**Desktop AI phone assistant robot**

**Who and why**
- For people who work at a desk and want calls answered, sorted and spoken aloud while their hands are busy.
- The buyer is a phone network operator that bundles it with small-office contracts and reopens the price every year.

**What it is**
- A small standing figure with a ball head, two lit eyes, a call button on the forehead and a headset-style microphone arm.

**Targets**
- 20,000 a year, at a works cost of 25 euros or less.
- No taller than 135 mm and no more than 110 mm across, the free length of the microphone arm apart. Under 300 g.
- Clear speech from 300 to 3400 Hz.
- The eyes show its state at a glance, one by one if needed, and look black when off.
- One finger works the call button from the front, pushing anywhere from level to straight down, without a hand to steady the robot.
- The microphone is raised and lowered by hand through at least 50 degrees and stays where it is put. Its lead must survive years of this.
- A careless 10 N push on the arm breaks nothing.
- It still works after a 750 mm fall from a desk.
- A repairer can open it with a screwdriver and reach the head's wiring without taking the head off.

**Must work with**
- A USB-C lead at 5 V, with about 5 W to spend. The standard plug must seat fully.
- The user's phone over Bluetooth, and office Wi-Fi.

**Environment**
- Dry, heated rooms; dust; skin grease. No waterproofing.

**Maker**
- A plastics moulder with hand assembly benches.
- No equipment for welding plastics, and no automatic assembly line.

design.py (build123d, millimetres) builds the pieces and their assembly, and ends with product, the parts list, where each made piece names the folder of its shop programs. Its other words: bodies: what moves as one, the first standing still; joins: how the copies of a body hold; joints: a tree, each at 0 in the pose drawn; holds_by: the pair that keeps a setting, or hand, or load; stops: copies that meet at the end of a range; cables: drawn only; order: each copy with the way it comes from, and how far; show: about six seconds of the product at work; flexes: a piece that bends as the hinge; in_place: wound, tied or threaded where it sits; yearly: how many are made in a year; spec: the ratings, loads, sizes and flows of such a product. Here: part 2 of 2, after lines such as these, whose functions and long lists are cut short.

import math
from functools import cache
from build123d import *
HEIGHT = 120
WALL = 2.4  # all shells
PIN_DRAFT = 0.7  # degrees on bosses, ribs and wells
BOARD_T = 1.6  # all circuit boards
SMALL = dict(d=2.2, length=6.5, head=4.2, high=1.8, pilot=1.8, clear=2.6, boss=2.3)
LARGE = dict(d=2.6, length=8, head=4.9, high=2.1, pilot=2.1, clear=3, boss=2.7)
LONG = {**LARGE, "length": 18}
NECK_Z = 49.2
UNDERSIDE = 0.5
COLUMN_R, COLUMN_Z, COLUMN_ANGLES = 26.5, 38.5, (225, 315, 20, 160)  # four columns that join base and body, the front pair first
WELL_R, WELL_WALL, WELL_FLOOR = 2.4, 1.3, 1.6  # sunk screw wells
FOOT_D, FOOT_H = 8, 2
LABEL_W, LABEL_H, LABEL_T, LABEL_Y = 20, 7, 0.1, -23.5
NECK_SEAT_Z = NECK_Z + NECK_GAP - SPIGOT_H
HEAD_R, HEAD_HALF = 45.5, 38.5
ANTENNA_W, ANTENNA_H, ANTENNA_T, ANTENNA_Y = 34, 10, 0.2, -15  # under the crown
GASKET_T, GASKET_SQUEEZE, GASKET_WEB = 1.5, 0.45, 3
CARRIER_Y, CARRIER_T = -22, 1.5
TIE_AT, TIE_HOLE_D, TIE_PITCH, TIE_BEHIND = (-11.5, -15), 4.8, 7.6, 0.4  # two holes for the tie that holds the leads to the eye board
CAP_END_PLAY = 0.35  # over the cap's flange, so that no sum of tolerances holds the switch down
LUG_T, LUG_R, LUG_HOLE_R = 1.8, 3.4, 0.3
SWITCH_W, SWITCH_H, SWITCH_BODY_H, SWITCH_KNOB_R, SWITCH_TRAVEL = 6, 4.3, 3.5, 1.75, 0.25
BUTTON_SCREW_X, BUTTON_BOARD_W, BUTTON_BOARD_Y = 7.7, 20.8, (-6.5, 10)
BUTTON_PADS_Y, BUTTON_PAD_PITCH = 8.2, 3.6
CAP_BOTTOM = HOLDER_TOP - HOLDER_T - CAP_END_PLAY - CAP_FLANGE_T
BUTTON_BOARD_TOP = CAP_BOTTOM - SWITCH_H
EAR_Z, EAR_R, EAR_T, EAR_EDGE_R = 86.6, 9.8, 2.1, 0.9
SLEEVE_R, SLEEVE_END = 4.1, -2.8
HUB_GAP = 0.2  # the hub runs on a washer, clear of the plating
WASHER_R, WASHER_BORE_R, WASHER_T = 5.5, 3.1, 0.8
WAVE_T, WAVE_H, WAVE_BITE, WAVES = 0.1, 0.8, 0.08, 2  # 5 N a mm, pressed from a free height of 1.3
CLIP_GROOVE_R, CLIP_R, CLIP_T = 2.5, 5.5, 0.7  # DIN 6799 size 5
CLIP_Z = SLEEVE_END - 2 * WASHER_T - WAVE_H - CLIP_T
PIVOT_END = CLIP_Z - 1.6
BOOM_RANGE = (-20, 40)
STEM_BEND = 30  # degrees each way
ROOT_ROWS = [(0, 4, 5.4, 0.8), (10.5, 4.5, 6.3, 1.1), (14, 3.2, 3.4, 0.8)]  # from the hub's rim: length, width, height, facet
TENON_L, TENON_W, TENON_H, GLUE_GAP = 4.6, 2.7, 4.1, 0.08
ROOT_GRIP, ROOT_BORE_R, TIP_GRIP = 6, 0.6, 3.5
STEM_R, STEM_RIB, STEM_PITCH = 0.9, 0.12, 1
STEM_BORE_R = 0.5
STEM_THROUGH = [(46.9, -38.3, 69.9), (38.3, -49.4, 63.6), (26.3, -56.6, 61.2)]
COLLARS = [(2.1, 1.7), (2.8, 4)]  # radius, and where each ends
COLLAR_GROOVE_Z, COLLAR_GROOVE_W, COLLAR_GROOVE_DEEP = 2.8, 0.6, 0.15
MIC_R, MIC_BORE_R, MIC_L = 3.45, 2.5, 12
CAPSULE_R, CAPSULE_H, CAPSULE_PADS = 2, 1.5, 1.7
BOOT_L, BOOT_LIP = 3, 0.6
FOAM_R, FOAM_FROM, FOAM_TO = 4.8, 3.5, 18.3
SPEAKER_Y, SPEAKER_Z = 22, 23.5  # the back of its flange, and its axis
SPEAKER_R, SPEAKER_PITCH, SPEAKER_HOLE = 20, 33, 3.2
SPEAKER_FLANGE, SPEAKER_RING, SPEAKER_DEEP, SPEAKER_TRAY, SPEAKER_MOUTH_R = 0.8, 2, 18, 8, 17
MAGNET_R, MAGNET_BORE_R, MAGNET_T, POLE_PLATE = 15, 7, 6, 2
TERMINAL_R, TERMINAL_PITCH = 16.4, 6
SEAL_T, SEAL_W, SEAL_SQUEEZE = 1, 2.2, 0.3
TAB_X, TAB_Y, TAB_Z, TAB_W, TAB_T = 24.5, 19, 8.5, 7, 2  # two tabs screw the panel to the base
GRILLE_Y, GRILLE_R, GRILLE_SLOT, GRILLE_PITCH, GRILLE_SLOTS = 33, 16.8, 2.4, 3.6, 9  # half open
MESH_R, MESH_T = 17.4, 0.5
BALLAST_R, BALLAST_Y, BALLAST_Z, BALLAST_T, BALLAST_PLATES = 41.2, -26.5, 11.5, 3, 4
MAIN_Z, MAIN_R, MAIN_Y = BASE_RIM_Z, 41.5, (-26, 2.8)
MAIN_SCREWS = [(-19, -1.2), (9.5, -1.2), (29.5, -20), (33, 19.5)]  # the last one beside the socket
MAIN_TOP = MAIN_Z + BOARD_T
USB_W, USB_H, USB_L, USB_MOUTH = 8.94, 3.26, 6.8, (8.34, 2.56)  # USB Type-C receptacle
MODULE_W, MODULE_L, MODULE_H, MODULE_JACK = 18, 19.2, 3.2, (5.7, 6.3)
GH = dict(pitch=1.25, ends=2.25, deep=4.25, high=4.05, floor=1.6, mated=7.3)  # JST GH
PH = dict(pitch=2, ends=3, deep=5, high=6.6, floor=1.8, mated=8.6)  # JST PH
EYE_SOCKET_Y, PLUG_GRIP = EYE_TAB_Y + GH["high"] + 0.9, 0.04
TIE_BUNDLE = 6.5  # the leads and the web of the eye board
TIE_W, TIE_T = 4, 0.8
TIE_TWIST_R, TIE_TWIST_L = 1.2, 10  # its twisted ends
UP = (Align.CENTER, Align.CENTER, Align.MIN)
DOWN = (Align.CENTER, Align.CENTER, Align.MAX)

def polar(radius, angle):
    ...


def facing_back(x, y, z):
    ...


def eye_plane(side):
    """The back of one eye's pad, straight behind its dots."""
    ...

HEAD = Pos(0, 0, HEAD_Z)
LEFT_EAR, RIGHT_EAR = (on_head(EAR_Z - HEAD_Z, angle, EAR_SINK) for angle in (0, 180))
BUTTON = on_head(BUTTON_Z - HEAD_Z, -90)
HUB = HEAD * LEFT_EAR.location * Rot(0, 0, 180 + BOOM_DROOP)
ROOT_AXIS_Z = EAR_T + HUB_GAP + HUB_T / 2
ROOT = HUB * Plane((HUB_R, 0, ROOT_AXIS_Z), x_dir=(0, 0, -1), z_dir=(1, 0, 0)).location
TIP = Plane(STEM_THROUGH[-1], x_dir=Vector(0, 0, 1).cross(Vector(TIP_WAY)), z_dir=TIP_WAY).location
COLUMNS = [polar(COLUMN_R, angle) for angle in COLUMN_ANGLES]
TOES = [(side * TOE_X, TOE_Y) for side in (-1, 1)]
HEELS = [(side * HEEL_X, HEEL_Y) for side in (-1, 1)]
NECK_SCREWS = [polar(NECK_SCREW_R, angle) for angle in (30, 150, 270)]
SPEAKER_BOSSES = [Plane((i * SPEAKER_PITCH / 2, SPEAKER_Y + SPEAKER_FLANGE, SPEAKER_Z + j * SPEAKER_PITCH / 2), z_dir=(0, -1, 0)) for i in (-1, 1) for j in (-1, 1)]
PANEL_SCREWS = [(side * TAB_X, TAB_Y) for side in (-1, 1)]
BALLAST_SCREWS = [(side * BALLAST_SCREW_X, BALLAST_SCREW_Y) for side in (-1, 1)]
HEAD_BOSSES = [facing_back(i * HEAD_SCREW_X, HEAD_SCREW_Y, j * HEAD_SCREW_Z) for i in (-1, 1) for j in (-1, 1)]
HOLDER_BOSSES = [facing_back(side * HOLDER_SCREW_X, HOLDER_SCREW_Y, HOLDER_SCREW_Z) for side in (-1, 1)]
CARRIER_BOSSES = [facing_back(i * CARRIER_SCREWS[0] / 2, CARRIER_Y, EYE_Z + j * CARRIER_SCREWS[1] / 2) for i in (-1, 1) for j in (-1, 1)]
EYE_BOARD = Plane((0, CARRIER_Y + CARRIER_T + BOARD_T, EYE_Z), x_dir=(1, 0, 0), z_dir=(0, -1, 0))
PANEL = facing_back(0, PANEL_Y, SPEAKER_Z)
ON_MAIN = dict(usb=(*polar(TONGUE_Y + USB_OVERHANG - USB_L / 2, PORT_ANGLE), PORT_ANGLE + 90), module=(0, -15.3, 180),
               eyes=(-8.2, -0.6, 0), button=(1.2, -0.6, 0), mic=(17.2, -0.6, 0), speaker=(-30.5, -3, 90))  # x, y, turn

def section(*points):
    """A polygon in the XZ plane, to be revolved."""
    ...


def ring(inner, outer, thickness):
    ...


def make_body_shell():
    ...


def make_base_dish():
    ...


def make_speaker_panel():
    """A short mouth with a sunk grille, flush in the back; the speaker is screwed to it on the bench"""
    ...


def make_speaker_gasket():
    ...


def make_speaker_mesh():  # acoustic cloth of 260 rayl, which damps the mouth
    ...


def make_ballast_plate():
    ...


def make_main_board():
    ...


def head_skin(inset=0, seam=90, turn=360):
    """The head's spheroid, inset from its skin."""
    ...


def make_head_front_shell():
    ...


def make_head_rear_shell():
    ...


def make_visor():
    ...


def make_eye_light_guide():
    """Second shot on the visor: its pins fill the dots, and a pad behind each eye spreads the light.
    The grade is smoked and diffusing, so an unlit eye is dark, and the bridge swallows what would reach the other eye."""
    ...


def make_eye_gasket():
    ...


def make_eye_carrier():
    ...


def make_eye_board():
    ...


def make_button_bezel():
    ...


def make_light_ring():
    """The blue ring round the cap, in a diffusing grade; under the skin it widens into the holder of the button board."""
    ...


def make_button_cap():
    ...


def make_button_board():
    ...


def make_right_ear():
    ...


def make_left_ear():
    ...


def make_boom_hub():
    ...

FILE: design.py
def make_boom_root():
    length = ROOT_ROWS[-1][0]
    with BuildPart() as root:
        for z, width, height, facet in ROOT_ROWS:
            with BuildSketch(Plane.XY.offset(z)) as row:
                Rectangle(width, height)
                chamfer(row.vertices(), facet)
        loft(ruled=True)
        with BuildSketch(Plane.XY.offset(-TENON_L)):  # tenon
            RectangleRounded(TENON_W, TENON_H, 0.4)
        extrude(amount=TENON_L, taper=-PIN_DRAFT)
        seat = length - ROOT_GRIP
        revolve(section((0, length), (STEM_R + 0.2, length), (STEM_R + GLUE_GAP, length - 0.3), (STEM_R + GLUE_GAP, seat), (ROOT_BORE_R + 0.1, seat), (ROOT_BORE_R - 0.05, -TENON_L), (0, -TENON_L)), Axis.Z, mode=Mode.SUBTRACT)
    return root.part


def stem_path():
    """The middle of the gooseneck's free length, in the root's coordinates."""
    points = [Vector(0, 0, ROOT_ROWS[-1][0]), *((ROOT.inverse() * Pos(p)).position for p in STEM_THROUGH)]
    return Edge.make_spline(points, tangents=[Vector(0, 0, 1), Plane(ROOT.inverse() * TIP).z_dir])


def make_gooseneck():
    path = stem_path()
    turns = round(path.length / STEM_PITCH)
    across = lambda t: Plane(path @ t, x_dir=Vector(0, 1, 0).cross(path % t), z_dir=path % t)
    ends = across(0).offset(-ROOT_GRIP), across(1).offset(TIP_GRIP)
    ribs = [(across((k + part) / turns), STEM_R - groove) for k in range(turns) for part, groove in ((0, 0), (0.5, 0), (0.75, STEM_RIB))]
    with BuildPart() as neck:
        for plane, radius in ((ends[0], STEM_R), *ribs, (across(1), STEM_R), (ends[1], STEM_R)):
            with BuildSketch(plane):
                Circle(radius)
        loft(ruled=True)
        for plane in (ends[0], *(across(k / 16) for k in range(17)), ends[1]):
            with BuildSketch(plane):
                Circle(STEM_BORE_R)
        loft(ruled=True, mode=Mode.SUBTRACT)
    return neck.part


def make_microphone_housing():
    (neck_r, neck_l), (collar_r, collar_l) = COLLARS
    bore = STEM_R + GLUE_GAP
    groove = [(collar_r, COLLAR_GROOVE_Z - COLLAR_GROOVE_W / 2), (collar_r - COLLAR_GROOVE_DEEP, COLLAR_GROOVE_Z), (collar_r, COLLAR_GROOVE_Z + COLLAR_GROOVE_W / 2)]
    with BuildPart() as housing:
        revolve(section((bore + 0.2, 0), (neck_r - 0.5, 0), (neck_r, 0.5), (neck_r, neck_l), (collar_r - 0.3, neck_l), (collar_r, neck_l + 0.3), *groove, (collar_r, collar_l), (MIC_R - 0.1, collar_l + 0.6), (MIC_R, MIC_L),
                        (MIC_BORE_R + 0.2, MIC_L), (MIC_BORE_R, MIC_L - 0.3), (MIC_BORE_R, MIC_L - BOOT_L), (CAPSULE_R, MIC_L - BOOT_L), (CAPSULE_R - 0.2, TIP_GRIP + 1),
                        (ROOT_BORE_R, TIP_GRIP + 1), (ROOT_BORE_R, TIP_GRIP), (bore, TIP_GRIP), (bore, 0.3)), Axis.Z)
    return housing.part


def make_microphone_boot():  # drawn 0.1 tight on capsule and housing
    with BuildPart() as boot:
        revolve(section((CAPSULE_R - 0.1, 0), (MIC_BORE_R + 0.05, 0), (MIC_BORE_R + 0.05, BOOT_L), (0.75, BOOT_L), (0.75, BOOT_L - BOOT_LIP), (CAPSULE_R - 0.1, BOOT_L - BOOT_LIP)), Axis.Z)
    return boot.part


# Bought pieces

def make_windscreen():
    collar_r, collar_l = COLLARS[1]
    with BuildPart() as foam:
        with BuildSketch(Plane.XZ) as profile:
            with BuildLine():
                Polyline((0, FOAM_TO), (FOAM_R - 1.8, FOAM_TO - 0.3), (FOAM_R, FOAM_TO - 2), (FOAM_R, FOAM_FROM + 1.8), (collar_r + 0.4, FOAM_FROM), (collar_r, FOAM_FROM),
                         (collar_r, collar_l), (MIC_R - 0.2, collar_l + 0.6), (MIC_R - 0.2, MIC_L), (0, MIC_L), close=True)
            make_face()
            fillet([v for v in profile.vertices() if v.X > FOAM_R - 0.1 or v.X > 1 and v.Y > MIC_L + 1], 1.5)
        revolve(axis=Axis.Z)
    return foam.part


def make_microphone_capsule():
    with BuildPart() as capsule:
        Cylinder(CAPSULE_R, CAPSULE_H, align=UP)
        fillet(capsule.edges(), 0.15)
        with Locations((0, 0, CAPSULE_H)):
            Hole(0.25, 0.4)
        with GridLocations(CAPSULE_PADS, 0, 2, 1):
            Cylinder(0.45, 0.2, align=DOWN)
    return capsule.part


def make_thrust_washer():
    return ring(WASHER_BORE_R, WASHER_R, WASHER_T)


def make_wave_washer():  # drawn a little into the two thrust washers that they press on
    wave = (WAVE_H - WAVE_T) / 2 + WAVE_BITE
    edges = [Edge.make_spline([Vector(*polar(radius, a), wave + polar(wave, WAVES * a)[0]) for a in range(0, 360, 10)], periodic=True) for radius in (WASHER_BORE_R, WASHER_R - 0.3)]
    with BuildPart() as washer:
        extrude(Face.make_surface_from_curves(*edges), amount=WAVE_T, dir=(0, 0, 1))
    return washer.part


def make_boom_clip():
    with BuildPart() as clip:
        with BuildSketch():
            Circle(CLIP_R)
            Circle(CLIP_GROOVE_R, mode=Mode.SUBTRACT)
            Polygon((0, -2), (CLIP_R, -2.3), (CLIP_R, 2.3), (0, 2), align=None, mode=Mode.SUBTRACT)
        extrude(amount=CLIP_T)
    return clip.part


def make_screw(screw):  # pan head with a cross recess
    r = screw["d"] / 2
    with BuildPart() as part:
        Cylinder(screw["head"] / 2, screw["high"], align=UP)
        fillet(part.edges().group_by(Axis.Z)[-1], screw["high"] / 2)
        revolve(section((0, 0), (r, 0), (r, 1.6 * r - screw["length"]), (0.2, -screw["length"]), (0, -screw["length"])), Axis.Z)
        with BuildSketch(Plane.XY.offset(screw["high"])):
            for angle in (0, 90):
                Rectangle(screw["d"], 0.5, rotation=angle)
        extrude(amount=-screw["high"] / 2, mode=Mode.SUBTRACT)
    return part.part


def make_foot():
    with BuildPart() as foot:
        Cylinder(FOOT_D / 2, FOOT_H, align=DOWN)
        fillet(foot.edges().group_by(Axis.Z)[0], 0.7)
    return foot.part


def make_rating_label():
    with BuildPart() as label:
        with BuildSketch():
            RectangleRounded(LABEL_W, LABEL_H, 1)
        extrude(amount=LABEL_T)
    return label.part


def make_antenna():
    with BuildPart() as antenna:
        with BuildSketch():
            with Locations((0, ANTENNA_Y)):
                RectangleRounded(ANTENNA_W, ANTENNA_H, 1)
        extrude(amount=HEAD_R)
        add(head_skin(WALL), mode=Mode.INTERSECT)
        add(head_skin(WALL + ANTENNA_T), mode=Mode.SUBTRACT)
    return antenna.part


def make_speaker_frame():
    r, sheet = SPEAKER_MOUTH_R, SPEAKER_FLANGE
    with BuildPart() as frame:
        revolve(section((0, -SPEAKER_TRAY), (r - 0.5, -SPEAKER_TRAY), (r + 0.9, 0), (r + 0.9, sheet), (r, sheet), (r - 1.4, sheet - SPEAKER_TRAY), (0, sheet - SPEAKER_TRAY)), Axis.Z)
        with Locations((0, 0, -SPEAKER_TRAY / 2)), PolarLocations(r, 4):
            Box(12, 15, SPEAKER_TRAY / 2, mode=Mode.SUBTRACT)
        with BuildSketch():
            Circle(SPEAKER_R)
            for angle in (45, 135):
                SlotCenterToCenter(SPEAKER_PITCH * math.sqrt(2), 2 * SPEAKER_HOLE, rotation=angle)
            Circle(r, mode=Mode.SUBTRACT)
            with GridLocations(SPEAKER_PITCH, SPEAKER_PITCH, 2, 2):
                Circle(SPEAKER_HOLE / 2, mode=Mode.SUBTRACT)
        extrude(amount=sheet)
        with Locations((0, 0, -SPEAKER_TRAY), (0, 0, POLE_PLATE - SPEAKER_DEEP)):
            Cylinder(MAGNET_R - 1, POLE_PLATE, align=DOWN)
        with Locations((0, 0, -SPEAKER_TRAY)):
            Cylinder(MAGNET_BORE_R - 2, SPEAKER_DEEP - SPEAKER_TRAY, align=DOWN)
    return frame.part


def make_speaker_magnet():
    with BuildPart() as magnet:
        with Locations((0, 0, POLE_PLATE - SPEAKER_DEEP)):
            add(ring(MAGNET_BORE_R, MAGNET_R, MAGNET_T))
        chamfer(magnet.edges().filter_by(GeomType.CIRCLE), 0.5)
    return magnet.part


def make_speaker_cone():
    r, coil, low, roll = SPEAKER_MOUTH_R - 0.5, MAGNET_BORE_R - 1.4, 2.5 - SPEAKER_TRAY, 3.2
    with BuildPart() as cone:
        with BuildSketch(Plane.XZ):
            with BuildLine():
                for z in (SPEAKER_FLANGE, SPEAKER_FLANGE + 0.4):
                    Line((r + 2, z), (r, z))
                    ThreePointArc((r, z), (r - roll / 2, z + 1.1), (r - roll, z))
                    Line((r - roll, z), (coil, low + z))
                    ThreePointArc((coil, low + z), (coil / 2, low + z + 1.5), (0, low + z + 2))
                for x, z in ((r + 2, SPEAKER_FLANGE), (0, low + SPEAKER_FLANGE + 2)):
                    Line((x, z), (x, z + 0.4))
            make_face()
        revolve(axis=Axis.Z)
        with BuildSketch(Plane.XY.offset(SPEAKER_FLANGE)):
            Circle(SPEAKER_R - 0.5)
            Circle(r + 1, mode=Mode.SUBTRACT)
        extrude(amount=SPEAKER_RING - SPEAKER_FLANGE)
    return cone.part


def make_speaker_terminals():
    outward = (Align.CENTER, Align.MAX, Align.MAX)
    with BuildPart() as terminals:
        with Locations((0, 0.9 - MAGNET_R, -SPEAKER_TRAY)):
            Box(10, 2.8, 1, align=outward)
        with Locations((0, 0.9 - MAGNET_R, -SPEAKER_TRAY - 1)), GridLocations(TERMINAL_PITCH, 0, 2, 1):
            Box(2.4, 3.4, 0.5, align=outward)
    return terminals.part


def make_twist_tie():
    r = TIE_BUNDLE / 2
    with BuildPart() as tie:
        with BuildSketch(Plane.XZ):
            Circle(r + TIE_T)
            Circle(r, mode=Mode.SUBTRACT)
        extrude(amount=TIE_W / 2, both=True)
        with Locations(Location((0, 0, -r - TIE_T - 0.7), (0, -90, 0))):  # the twisted ends, folded flat behind the leads
            Cylinder(TIE_TWIST_R, TIE_TWIST_L, align=UP)
    return tie.part


def make_tactile_switch():
    with BuildPart() as switch:
        Box(SWITCH_W, SWITCH_W, SWITCH_BODY_H, align=UP)
        with GridLocations(7.4, 4.5, 2, 2):
            Box(1.6, 0.7, 0.3, align=UP)
        with Locations((0, 0, SWITCH_BODY_H)):
            Hole(SWITCH_KNOB_R + 0.05, 0.8 + SWITCH_TRAVEL)
    return switch.part


def make_tactile_switch_knob():
    with BuildPart() as knob:
        with Locations((0, 0, SWITCH_H)):
            Cylinder(SWITCH_KNOB_R, SWITCH_H - SWITCH_BODY_H + 0.8, align=DOWN)
        chamfer(knob.edges().group_by(Axis.Z)[-1], 0.15)
    return knob.part


def make_usb_socket():  # USB Type-C, mouth toward -y
    mouth = Plane((0, -USB_L / 2, USB_H / 2), x_dir=(1, 0, 0), z_dir=(0, 1, 0))
    with BuildPart() as socket:
        with BuildSketch(mouth):
            SlotOverall(USB_W, USB_H)
        extrude(amount=USB_L)
        with BuildSketch(mouth):
            SlotOverall(*USB_MOUTH)
        extrude(amount=6.2, mode=Mode.SUBTRACT)
        with Locations(mouth.offset(1.7)):
            Box(6.7, 0.7, 4.6, align=UP)
        with Locations((0, 1.1)), GridLocations(USB_W - 0.3, 3.8, 2, 2):  # the legs go on through the board
            Box(0.28, 1, USB_H / 2, align=UP)
    return socket.part


def make_radio_module():
    with BuildPart() as module:
        Box(MODULE_W, MODULE_L, 0.8, align=UP)
        with BuildSketch():
            Rectangle(MODULE_W - 2.2, MODULE_L - 1.8)
            with Locations((MODULE_JACK[0] + 1, MODULE_JACK[1] + 1)):
                Rectangle(7, 7, mode=Mode.SUBTRACT)
        extrude(amount=MODULE_H)
        with Locations(MODULE_JACK):
            Cylinder(1, 2, align=UP)
    return module.part


def make_antenna_plug():  # U.FL
    with BuildPart() as plug:
        Cylinder(1.4, 1.9, align=UP)
        with Locations((1.6, 0, 1.2)):
            Box(3.2, 1.4, 1.4)
        Cylinder(1, 0.8, align=UP, mode=Mode.SUBTRACT)
    return plug.part


def plug_outline(series, ways, play=0):
    """A plug's section, with the rib that keys it."""
    with BuildSketch(Plane.XY.offset(series["floor"])) as outline:
        Rectangle((ways - 1) * series["pitch"] + 2 * series["ends"] - 2 + play, series["deep"] - 1.8 + play)
        Rectangle(2 + play, (series["deep"] - 0.8 + play) / 2, align=(Align.CENTER, Align.MIN))
    return outline.sketch


def make_socket(series, ways):
    with BuildPart() as socket:
        Box((ways - 1) * series["pitch"] + 2 * series["ends"], series["deep"], series["high"], align=UP)
        extrude(plug_outline(series, ways, -PLUG_GRIP), series["high"], mode=Mode.SUBTRACT)
    return socket.part


def make_plug(series, ways):
    with BuildPart() as plug:
        extrude(plug_outline(series, ways), series["mated"] - series["floor"])
        with Locations((0, 0, series["mated"])), GridLocations(series["pitch"], 0, ways, 1):
            Box(series["pitch"] - 0.3, 1.3, 1, mode=Mode.SUBTRACT)
    return plug.part


# Places

DOWNWARD = Rot(180, 0, 0)
SPEAKER = Plane((0, SPEAKER_Y, SPEAKER_Z), x_dir=(0, 0, 1), z_dir=(0, 1, 0)).location
LEFT, RIGHT, FOREHEAD = (HEAD * plane.location for plane in (LEFT_EAR, RIGHT_EAR, BUTTON))
MAIN = {name: Pos(x, y, MAIN_TOP) * Rot(0, 0, turn) for name, (x, y, turn) in ON_MAIN.items()}
EYE_SOCKET = HEAD * EYE_BOARD.location * Pos(0, EYE_SOCKET_Y, BOARD_T + GH["deep"] / 2) * Rot(90, 0, 0)
EYE_GASKETS = [HEAD * eye_plane(side).offset(-GASKET_T).location for side in (-1, 1)]
ANTENNA_PLUG = MAIN["module"] * Pos(*MODULE_JACK, 1.2)
CAPSULE = TIP * Pos(0, 0, MIC_L - BOOT_LIP - CAPSULE_H)
SWITCH = FOREHEAD * Pos(0, 0, BUTTON_BOARD_TOP)
TIE = HEAD * EYE_BOARD.location * Pos(*TIE_AT, -TIE_BEHIND)

if __name__ == "__main__":
    small_screw, large_screw, long_screw, foot, eye_gasket = make_screw(SMALL), make_screw(LARGE), make_screw(LONG), make_foot(), make_eye_gasket()
    eye_plug, thrust_washer, ballast_plate = make_plug(GH, 4), make_thrust_washer(), make_ballast_plate()
    assembly = Compound(children=[
        Location() * make_base_dish(),  # Base dish-1
        Location() * make_body_shell(),  # Body shell-1
        *[Pos(*p, FOOT_H) * foot for p in (*TOES, *HEELS)],  # Foot
        Pos(0, LABEL_Y, UNDERSIDE + LABEL_T) * make_rating_label(),  # Rating label-1
        facing_back(0, GRILLE_Y - MESH_T, SPEAKER_Z).location * make_speaker_mesh(),  # Speaker mesh-1
        PANEL.offset(-SEAL_T).location * make_speaker_gasket(),  # Speaker gasket-1
        SPEAKER * make_speaker_frame(),  # Speaker frame-1
        SPEAKER * make_speaker_magnet(),  # Speaker magnet-1
        SPEAKER * make_speaker_cone(),  # Speaker cone-1
        SPEAKER * make_speaker_terminals(),  # Speaker terminals-1
        Location() * make_speaker_panel(),  # Speaker panel-1
        *[Pos(0, 0, BALLAST_Z + k * BALLAST_T) * ballast_plate for k in range(BALLAST_PLATES)],  # Ballast plate
        Pos(0, 0, MAIN_Z) * make_main_board(),  # Main board-1
        MAIN["usb"] * make_usb_socket(),  # USB-C socket-1
        MAIN["module"] * make_radio_module(),  # Radio module-1
        ANTENNA_PLUG * make_antenna_plug(),  # Antenna plug-1
        MAIN["eyes"] * make_socket(GH, 4),  # Eye lead socket-1
        MAIN["button"] * make_socket(GH, 3),  # Button lead socket-1
        MAIN["mic"] * make_socket(GH, 2),  # Microphone lead socket-1
        MAIN["speaker"] * make_socket(PH, 2),  # Speaker lead socket-1
        *[place * eye_plug for place in (MAIN["eyes"], EYE_SOCKET)],  # Eye lead plug
        MAIN["button"] * make_plug(GH, 3),  # Button lead plug-1
        MAIN["mic"] * make_plug(GH, 2),  # Microphone lead plug-1
        MAIN["speaker"] * make_plug(PH, 2),  # Speaker lead plug-1
        TIE * make_twist_tie(),  # Lead tie-1
        HEAD * make_head_front_shell(),  # Head front shell-1
        HEAD * make_head_rear_shell(),  # Head rear shell-1
        HEAD * make_antenna(),  # Antenna-1
        HEAD * make_visor(),  # Visor-1
        HEAD * make_eye_light_guide(),  # Eye light guide-1
        *[place * eye_gasket for place in EYE_GASKETS],  # Eye gasket
        HEAD * make_eye_carrier(),  # Eye carrier-1
        HEAD * EYE_BOARD.location * make_eye_board(),  # Eye board-1
        EYE_SOCKET * make_socket(GH, 4),  # Eye board socket-1
        FOREHEAD * make_button_bezel(),  # Button bezel-1
        FOREHEAD * make_light_ring(),  # Light ring-1
        FOREHEAD * Pos(0, 0, CAP_BOTTOM) * make_button_cap(),  # Button cap-1
        SWITCH * Pos(0, 0, -BOARD_T) * make_button_board(),  # Button board-1
        SWITCH * make_tactile_switch(),  # Tactile switch-1
        SWITCH * make_tactile_switch_knob(),  # Tactile switch knob-1
        RIGHT * make_right_ear(),  # Right ear-1
        LEFT * make_left_ear(),  # Left ear-1
        HUB * make_boom_hub(),  # Boom hub-1
        *[LEFT * Pos(0, 0, z) * thrust_washer for z in (SLEEVE_END - WASHER_T, CLIP_Z + CLIP_T, EAR_T + HUB_GAP - WASHER_T)],  # Thrust washer
        LEFT * Pos(0, 0, CLIP_Z + CLIP_T + WASHER_T - WAVE_BITE) * make_wave_washer(),  # Wave washer-1
        LEFT * Pos(0, 0, CLIP_Z) * Rot(0, 0, 180) * make_boom_clip(),  # Boom clip-1
        ROOT * make_boom_root(),  # Boom root-1
        ROOT * make_gooseneck(),  # Gooseneck-1
        TIP * make_microphone_housing(),  # Microphone housing-1
        TIP * Pos(0, 0, MIC_L - BOOT_L) * make_microphone_boot(),  # Microphone boot-1
        CAPSULE * make_microphone_capsule(),  # Microphone capsule-1
        TIP * make_windscreen(),  # Windscreen-1
        *[boss.offset(SPEAKER_FLANGE).location * small_screw for boss in SPEAKER_BOSSES],  # Speaker screw
        *[Pos(*p, TAB_Z + TAB_T) * small_screw for p in PANEL_SCREWS],  # Panel screw
        *[Pos(*p, BALLAST_Z + BALLAST_PLATES * BALLAST_T) * long_screw for p in BALLAST_SCREWS],  # Ballast screw
        *[Pos(*p, NECK_SEAT_Z - WALL) * DOWNWARD * large_screw for p in NECK_SCREWS],  # Neck screw
        *[HEAD * boss.offset(CARRIER_T + BOARD_T).location * large_screw for boss in CARRIER_BOSSES],  # Carrier screw
        *[Pos(*p, MAIN_TOP) * small_screw for p in MAIN_SCREWS],  # Main board screw
        *[SWITCH * Pos(side * BUTTON_SCREW_X, 0, -BOARD_T) * DOWNWARD * small_screw for side in (-1, 1)],  # Button board screw
        *[HEAD * boss.offset(LUG_T).location * small_screw for boss in HOLDER_BOSSES],  # Light ring screw
        *[HEAD * boss.offset(WELL_FLOOR).location * small_screw for boss in HEAD_BOSSES],  # Head screw
        *[Pos(*p, COLUMN_Z - WELL_FLOOR) * DOWNWARD * small_screw for p in COLUMNS],  # Base screw
    ])


def at(place, *point):
    return list((place * Pos(*point)).position)


def along(place, *way):
    return list((place * Pos(*way)).position - place.position)


def via(place, point, way, body="frame"):
    return [body, at(place, *point), along(place, *way)]


def trunk(i, j):
    """A lead's way in the bundle, at column i and row j: through the tie on the eye board and down the neck."""
    x, y = i * BUNDLE_PITCH, j * BUNDLE_PITCH
    return [*[via(TIE, (x, up, -y - BUNDLE_PITCH - 0.15), (0, -1, 0)) for up in (3, -2)], *[via(DESK, (x, y - 2, z), BELOW) for z in (NECK_Z, COLUMN_Z)]]


def copies(name, count):
    return [f"{name}-{k + 1}" for k in range(count)]


def made(name, material, finish):
    return {name: {"folder": name.lower().replace(" ", "_"), "material": material, "finish": finish}}


def bought(name, sold_as, material, finish, grams, **more):
    return {name: {"bought": sold_as, "material": material, "finish": finish, "grams": grams, **more}}


def put(names, way, travel):
    return {"put": names if isinstance(names, list) else [names], "from": list(way), "travel": travel}


DESK, ABOVE, BELOW, AHEAD, BEHIND = Location(), (0, 0, 1), (0, 0, -1), (0, -1, 0), (0, 1, 0)
WHITE, BLACK = "#f7f7f7 plastic", "#1c1c1e plastic"
SPEAKER_NAME = "full-range loudspeaker 40 x 40 x 18, 4 ohm, 3 W"
SWITCH_NAME = "tactile switch 6 x 6 x 4.3, surface mount, 1 N"
SPEAKER_PARTS = ["Speaker frame-1", "Speaker magnet-1", "Speaker cone-1", "Speaker terminals-1"]
MAIN_PARTS = ["USB-C socket-1", "Radio module-1", "Eye lead socket-1", "Button lead socket-1", "Microphone lead socket-1", "Speaker lead socket-1"]
PLUGS = {"Eye lead plug-1": "Eye lead socket-1", "Button lead plug-1": "Button lead socket-1", "Microphone lead plug-1": "Microphone lead socket-1", "Speaker lead plug-1": "Speaker lead socket-1", "Antenna plug-1": "Radio module-1"}
STEM = stem_path()
BUNDLE_PITCH = 1.1
ANTENNA_FEED = (0, ANTENNA_Y, (HEAD_HALF - WALL - ANTENNA_T) * math.sqrt(1 - (ANTENNA_Y / (HEAD_R - WALL - ANTENNA_T)) ** 2))
INWARD = along(FOREHEAD, 0, 0, -1)

product = {
    "name": "Desktop AI phone assistant robot",
    "yearly": 20000,
    "pieces": {
        **made("Base dish", "ABS", WHITE),
        **made("Body shell", "ABS", WHITE),
        **made("Head front shell", "ABS", WHITE),
        **made("Head rear shell", "ABS", WHITE),
        **made("Visor", "PC", "#050506 plastic"),
        **made("Eye light guide", "PC", "#ffffff plastic"),  # as it looks when lit
        **made("Eye gasket", "foam", "black foam"),
        **made("Eye carrier", "ABS", BLACK),
        **made("Eye board", "FR4", "green"),
        **made("Button bezel", "ABS", "chrome"),
        **made("Light ring", "PC", "#2aa8f2 plastic"),
        **made("Button cap", "aluminium 6061-T6", "aluminium"),
        **made("Button board", "FR4", "green"),
        **made("Right ear", "ABS", "chrome"),
        **made("Left ear", "ABS", "chrome"),
        **made("Boom hub", "ABS", "chrome"),
        **made("Boom root", "PA6-GF30", BLACK),
        **made("Microphone housing", "ABS", BLACK),
        **made("Microphone boot", "silicone", "black rubber"),
        **made("Speaker panel", "ABS", WHITE),
        **made("Speaker gasket", "foam", "black foam"),
        **made("Speaker mesh", "fabric", "black fabric"),
        **made("Ballast plate", "steel DC01", "zinc steel"),
        **made("Main board", "FR4", "green"),
        **bought("Speaker frame", SPEAKER_NAME, "zinc steel", "zinc steel", 27),
        **bought("Speaker magnet", SPEAKER_NAME, "hard ferrite", "black ferrite", 16),
        **bought("Speaker cone", SPEAKER_NAME, "paper", "black paper", 0.8, flexible=True),
        **bought("Speaker terminals", SPEAKER_NAME, "tinned brass on fibre board", "tin", 0.4),
        **bought("Lead tie", "twist tie 4 x 50, steel wire coated with PVC", "PVC", "white plastic", 0.3, flexible=True),
        **bought("Tactile switch", SWITCH_NAME, "PA6", "black plastic", 0.25),
        **bought("Tactile switch knob", SWITCH_NAME, "PA6", "grey plastic", 0.03),
        **bought("Microphone capsule", "omnidirectional electret microphone, 4 dia x 1.5, two solder pads, 2 V, -42 dB", "aluminium", "aluminium", 0.05),
        **bought("Gooseneck", "microphone gooseneck 1.8 mm x 63, bore 1, holds 0.01 N m", "spring steel", "#303032 paint", 0.7, flexible=True),
        **bought("Windscreen", "open-cell foam windscreen for headset microphone 10 x 16", "foam", "#262628 foam", 0.03),
        **bought("Thrust washer", "plastic washer 6.2 x 11 x 0.8, acetal", "acetal (POM)", "white plastic", 0.07),
        **bought("Wave washer", "wave spring washer 6.2 x 10.4 x 0.1, two waves, free height 1.3, 2.5 N at 0.8", "spring steel", "bright steel", 0.05, flexible=True),
        **bought("Radio module", "ESP32-WROOM-32UE-N16R2 Wi-Fi and Bluetooth module, 3.3 V, 16 MB flash, 2 MB PSRAM", "FR4", "nickel", 2.3),
        **bought("Antenna", "self-adhesive flexible antenna 2.4 GHz, 34 x 10, with coaxial lead", "polyimide", "black plastic", 0.2, flexible=True),
        **bought("Antenna plug", "U.FL coaxial plug", "brass", "gold", 0.05),
        **bought("USB-C socket", "USB Type-C receptacle USB4125, 5 V 3 A", "stainless steel 304", "stainless steel", 0.6),
        **bought("Eye board socket", "JST GH socket SM04B-GHS-TB, 1 A", "PA6", "ivory plastic", 0.2),
        **bought("Eye lead socket", "JST GH socket BM04B-GHS-TBT, 1 A", "PA6", "ivory plastic", 0.2),
        **bought("Button lead socket", "JST GH socket BM03B-GHS-TBT, 1 A", "PA6", "ivory plastic", 0.2),
        **bought("Microphone lead socket", "JST GH socket BM02B-GHS-TBT, 1 A", "PA6", "ivory plastic", 0.1),
        **bought("Speaker lead socket", "JST PH socket B2B-PH-SM4-TB, 2 A", "PA6", "ivory plastic", 0.3),
        **bought("Eye lead plug", "JST GH plug GHR-04V-S", "PA6", "white plastic", 0.1),
        **bought("Button lead plug", "JST GH plug GHR-03V-S", "PA6", "white plastic", 0.1),
        **bought("Microphone lead plug", "JST GH plug GHR-02V-S", "PA6", "white plastic", 0.1),
        **bought("Speaker lead plug", "JST PH plug PHR-2", "PA6", "white plastic", 0.1),
        **bought("Rating label", "self-adhesive polyester label 20 x 7", "PET", "silver plastic", 0.02),
        "Boom clip": {"bought": "DIN6799 5"},
        "Foot": {"bought": "FOOT 8x2", "finish": "#d9d9d9 rubber"},
        "Ballast screw": {"bought": "TAPPING 2.6x18"},
        **{f"{use} screw": {"bought": "TAPPING 2.6x8"} for use in ("Neck", "Carrier")},
        **{f"{use} screw": {"bought": "TAPPING 2.2x6.5"} for use in ("Speaker", "Panel", "Main board", "Button board", "Light ring", "Head", "Base")},
    },
    "bodies": {
        "frame": ["Base dish-1"],
        "button": ["Button cap-1", "Tactile switch knob-1"],  # the cap lies on the knob, which stays behind in the cap's end play
        "boom": ["Boom hub-1", "Boom root-1", "Gooseneck-1", "Boom clip-1", "Wave washer-1", "Thrust washer-2"],  # the washers slip on whichever face grips least
        "tip": ["Microphone housing-1", "Microphone boot-1", "Microphone capsule-1", "Windscreen-1"],
    },

    "joins": [  # feet, label, mesh, gaskets and antenna are self-adhesive
        *[[name, "Base dish-1", "glue"] for name in (*copies("Foot", 4), "Rating label-1")],
        *[[name, "Speaker panel-1", "glue"] for name in ("Speaker mesh-1", "Speaker gasket-1")],
        ["Lead tie-1", "Eye board-1", "tie"],
        *[[name, "Main board-1", "solder"] for name in MAIN_PARTS],
        *[[plug, socket, "press"] for plug, socket in PLUGS.items()],  # all plugs latch or click home
        ["Eye board socket-1", "Eye board-1", "solder"],
        ["Eye lead plug-2", "Eye board socket-1", "press"],
        ["Tactile switch-1", "Button board-1", "solder"],
        ["Visor-1", "Head front shell-1", "glue"],
        ["Eye light guide-1", "Visor-1", "overmould"],
        *[[name, "Eye light guide-1", "glue"] for name in copies("Eye gasket", 2)],
        ["Antenna-1", "Head front shell-1", "glue"],
        *[[name, "Head front shell-1", "snap"] for name in ("Right ear-1", "Left ear-1")],  # a bead of glue under each also takes up the hooks' play
        ["Boom root-1", "Boom hub-1", "glue"],
        ["Gooseneck-1", "Boom root-1", "glue"],
        ["Gooseneck-1", "Microphone housing-1", "glue"],
        ["Microphone capsule-1", "Microphone boot-1", "press"],
        ["Microphone boot-1", "Microphone housing-1", "press"],
        ["Windscreen-1", "Microphone housing-1", "press"],
    ],
    "joints": [
        {"name": "boom swivel", "type": "hinge", "on": "frame", "moves": "boom", "at": at(LEFT, 0, 0, 0), "axis": along(LEFT, 0, 0, -1), "range": list(BOOM_RANGE), "holds_by": ["Wave washer-1", "Thrust washer-1"]},
        {"name": "stem bend", "type": "hinge", "on": "boom", "moves": "tip", "at": at(ROOT, *STEM @ 0.6), "axis": along(ROOT, *(STEM % 0.6).cross(Vector(along(ROOT.inverse(), *ABOVE)))), "range": [-STEM_BEND, STEM_BEND], "flexes": "Gooseneck-1"},  # it bends any way and all along
        {"name": "button", "type": "slide", "on": "frame", "moves": "button", "at": at(FOREHEAD, 0, 0, 0), "axis": INWARD, "range": [-CAP_END_PLAY, SWITCH_TRAVEL], "holds_by": ["Tactile switch knob-1", "Tactile switch-1"]},
    ],
    "stops": [
        *[{"joint": "boom swivel", "at": end, "between": ["Boom hub-1", "Left ear-1"]} for end in BOOM_RANGE],
        {"joint": "button", "at": -CAP_END_PLAY, "between": ["Button cap-1", "Light ring-1"]},
        {"joint": "button", "at": SWITCH_TRAVEL, "between": ["Tactile switch knob-1", "Tactile switch-1"]},
    ],
    # Rails: 5 V, 1.5 A from the USB-C socket through fuse and surge diode to the amplifier, the eye LEDs and the blue ring; 3.3 V, 0.5 A from the regulator to radio module and codec.
    # Speaker: class-D amplifier, red and black pair. Microphone: codec input with bias, shielded lead through boom and neck.
    # Eyes: two MOSFETs on the eye board, four-wire lead. Button: a pin of the radio module; its blue ring: a high-side MOSFET on the main board; three-wire lead. Antenna: coaxial lead.
    # The leads from the head are plugged with 60 of slack drawn down the neck. It is drawn back up through the open back of the head and tied to the eye board, so they run straight in the body.
    "cables": [
        *[{"d": 0.8, "finish": f"{colour} plastic", "through": [  # eye lead
            via(EYE_SOCKET, (k * GH["pitch"], 0, GH["mated"]), ABOVE), via(DESK, (k + 5, -15.5, 56), (0.4, 1, 0)), via(DESK, (k + 10, -7, 68), ABOVE), via(DESK, (0, -9, 90 + k), (-1, -0.3, 0)),
            *trunk(*place), via(MAIN["eyes"], (k * GH["pitch"], 0, GH["mated"]), BELOW)]} for k, colour, place in ((-1.5, "red", (-1, 0)), (-0.5, "black", (-1, 1)), (0.5, "yellow", (0, 0)), (1.5, "white", (0, 1)))],
        *[{"d": 0.8, "finish": f"{colour} plastic", "through": [  # button lead, held by a bead of glue behind its solder joints
            via(SWITCH, (k * BUTTON_PAD_PITCH, BUTTON_PADS_Y, -BOARD_T), BELOW), via(DESK, (k - 5, 6, 103), BEHIND), via(DESK, (k - 8, 22, 92), BELOW), via(DESK, (k - 9, 4, 81), AHEAD),
            *trunk(*place), via(MAIN["button"], (k * GH["pitch"], 0, GH["mated"]), BELOW)]} for k, colour, place in ((-1, "black", (0, -1)), (0, "green", (1, -1)), (1, "blue", (1, 0)))],
        {"d": 0.8, "finish": "black rubber", "through": [  # microphone lead, held by the glue at the root's tenon
            via(CAPSULE, (0, 0, -0.2), BELOW, "tip"), via(TIP, (0, 0, 0), BELOW, "tip"), *[via(ROOT, STEM @ (k / 6), -(STEM % (k / 6)), "boom") for k in range(5, -1, -1)],
            via(HUB, (3, 0, ROOT_AXIS_Z), (-1, 0, 0), "boom"), via(HUB, (0, 0, EAR_T), BELOW, "boom"), via(HUB, (0, 0, PIVOT_END), BELOW, "boom"),
            via(DESK, (20, 8, 86), (-0.6, 1, 0)), via(DESK, (9, 26, 86), (-1, 0, 0)), via(DESK, (-2, 6, 80), (-0.3, -1, 0)), *trunk(1, 1), via(MAIN["mic"], (0, 0, GH["mated"]), BELOW)]},
        {"d": 1.1, "finish": "black rubber", "through": [  # antenna lead
            via(HEAD, ANTENNA_FEED, (0, 1, -0.2)), via(DESK, (-8, 8, 111), (-0.4, 1, -0.3)), via(DESK, (-14, 23, 97), BELOW), via(DESK, (-13, -3, 86), AHEAD),
            *trunk(-1, -1), via(DESK, (-9, -8.5, 25), (-0.7, -0.7, -0.5)), via(DESK, (-13.6, -16.6, 19), (0, -1, -0.5)), via(ANTENNA_PLUG, (3.2, 0, 1.2), (-1, 0, 0))]},
        *[{"d": 1, "finish": colour, "through": [  # speaker pair, soldered on by the speaker's maker
            via(SPEAKER, (side * TERMINAL_PITCH / 2, -TERMINAL_R, -SPEAKER_TRAY - 1.5), BELOW), via(DESK, (-17.8, 3, 27 + 0.6 * side), (-0.3, -1, 0.5)),
            via(DESK, (-25.5, side - 3, 32), (-1, 0, 0)), via(MAIN["speaker"], (side * PH["pitch"] / 2, 0, PH["mated"]), BELOW)]} for side, colour in ((-1, "red plastic"), (1, "black plastic"))],
    ],
    "order": [  # the microphone's lead is threaded through boom, ear and washers before its contacts go into the plug
        {"group": "tip", "steps": [
            {"put": ["Microphone boot-1"]}, put("Microphone capsule-1", along(TIP, *BELOW), 8)]},
        {"group": "boom", "steps": [
            {"put": ["Gooseneck-1"]}, put("Microphone housing-1", along(TIP, *ABOVE), 10), put("@tip", along(TIP, *ABOVE), 10), put("Windscreen-1", along(TIP, *ABOVE), 15),
            put("Boom root-1", along(ROOT, *BELOW), 12), put("Boom hub-1", along(ROOT, *BELOW), 10),
            *[put(name, along(LEFT, *BELOW), 15) for name in ("Thrust washer-3", "Left ear-1", "Thrust washer-1", "Wave washer-1", "Thrust washer-2")], put("Boom clip-1", BEHIND, 15)]},
        {"group": "button board", "steps": [
            {"put": ["Button board-1"]}, put(["Tactile switch-1", "Tactile switch knob-1"], along(SWITCH, *ABOVE), 10)]},
        {"group": "button", "steps": [
            {"put": ["Light ring-1"]}, put("Button cap-1", INWARD, 20), put("@button board", INWARD, 20), put(copies("Button board screw", 2), INWARD, 15), put("Button bezel-1", along(SWITCH, *ABOVE), 10)]},
        {"group": "visor", "steps": [
            {"put": ["Visor-1"]}, put("Eye light guide-1", BEHIND, 15), *[put(name, along(place, *BELOW), 10) for name, place in zip(copies("Eye gasket", 2), EYE_GASKETS)]]},  # the guide is moulded in place
        {"group": "eye board", "steps": [
            {"put": ["Eye board-1"]}, put("Eye board socket-1", AHEAD, 10), put("Eye lead plug-2", BELOW, 10)]},
        {"group": "head", "steps": [
            {"put": ["Head front shell-1"]}, put("Antenna-1", BEHIND, 40), put("@visor", AHEAD, 20),
            {"put": ["@button"], "path": [[10 * v for v in INWARD], [0, 55, 0]]}, put(copies("Light ring screw", 2), BEHIND, 50),
            put("Eye carrier-1", BEHIND, 55), put("@eye board", BEHIND, 45), put(copies("Carrier screw", 4), BEHIND, 45),
            put("Right ear-1", along(RIGHT, *ABOVE), 12), put("@boom", along(LEFT, *ABOVE), 60)]},
        {"group": "top", "steps": [
            {"put": ["Body shell-1"]}, put("@head", ABOVE, 20), put(copies("Neck screw", 3), BELOW, 45)]},
        {"group": "speaker", "steps": [
            {"put": ["Speaker panel-1"]}, put("Speaker mesh-1", AHEAD, 25), put("Speaker gasket-1", AHEAD, 15), put(SPEAKER_PARTS, AHEAD, 15), put(copies("Speaker screw", 4), AHEAD, 30)]},
        {"group": "main board", "steps": [
            {"put": ["Main board-1"]}, put(MAIN_PARTS, ABOVE, 10)]},
        {"put": ["Base dish-1"]}, *[put(name, ABOVE, 30) for name in copies("Ballast plate", BALLAST_PLATES)], put(copies("Ballast screw", 2), ABOVE, 40),
        put("@speaker", ABOVE, 40), put(copies("Panel screw", 2), ABOVE, 45), put("@main board", ABOVE, 35), put(copies("Main board screw", 4), ABOVE, 35),
        put(list(PLUGS), ABOVE, 30),  # the top is held over the base meanwhile
        put("@top", ABOVE, 40), put(copies("Base screw", 4), BELOW, 50), {"put": ["Lead tie-1"], "in_place": "tied"},
        put("Head rear shell-1", BEHIND, 50), put(copies("Head screw", 4), BEHIND, 70), put([*copies("Foot", 4), "Rating label-1"], BELOW, 10),
    ],
    "show": [
        {"move": {"boom swivel": 35}, "seconds": 1.2}, {"move": {"boom swivel": -12}, "seconds": 1.2}, {"move": {"stem bend": 20}, "seconds": 0.7}, {"move": {"boom swivel": 0, "stem bend": 0}, "seconds": 0.8},
        {"move": {"button": SWITCH_TRAVEL}, "seconds": 0.4}, {"move": {"button": 0}, "seconds": 0.3}, {"light": True, "seconds": 1.5},
    ],
    "spec": {"size": [None, None, HEIGHT], "grams": 270, "volts": 5, "watts": 5},
}
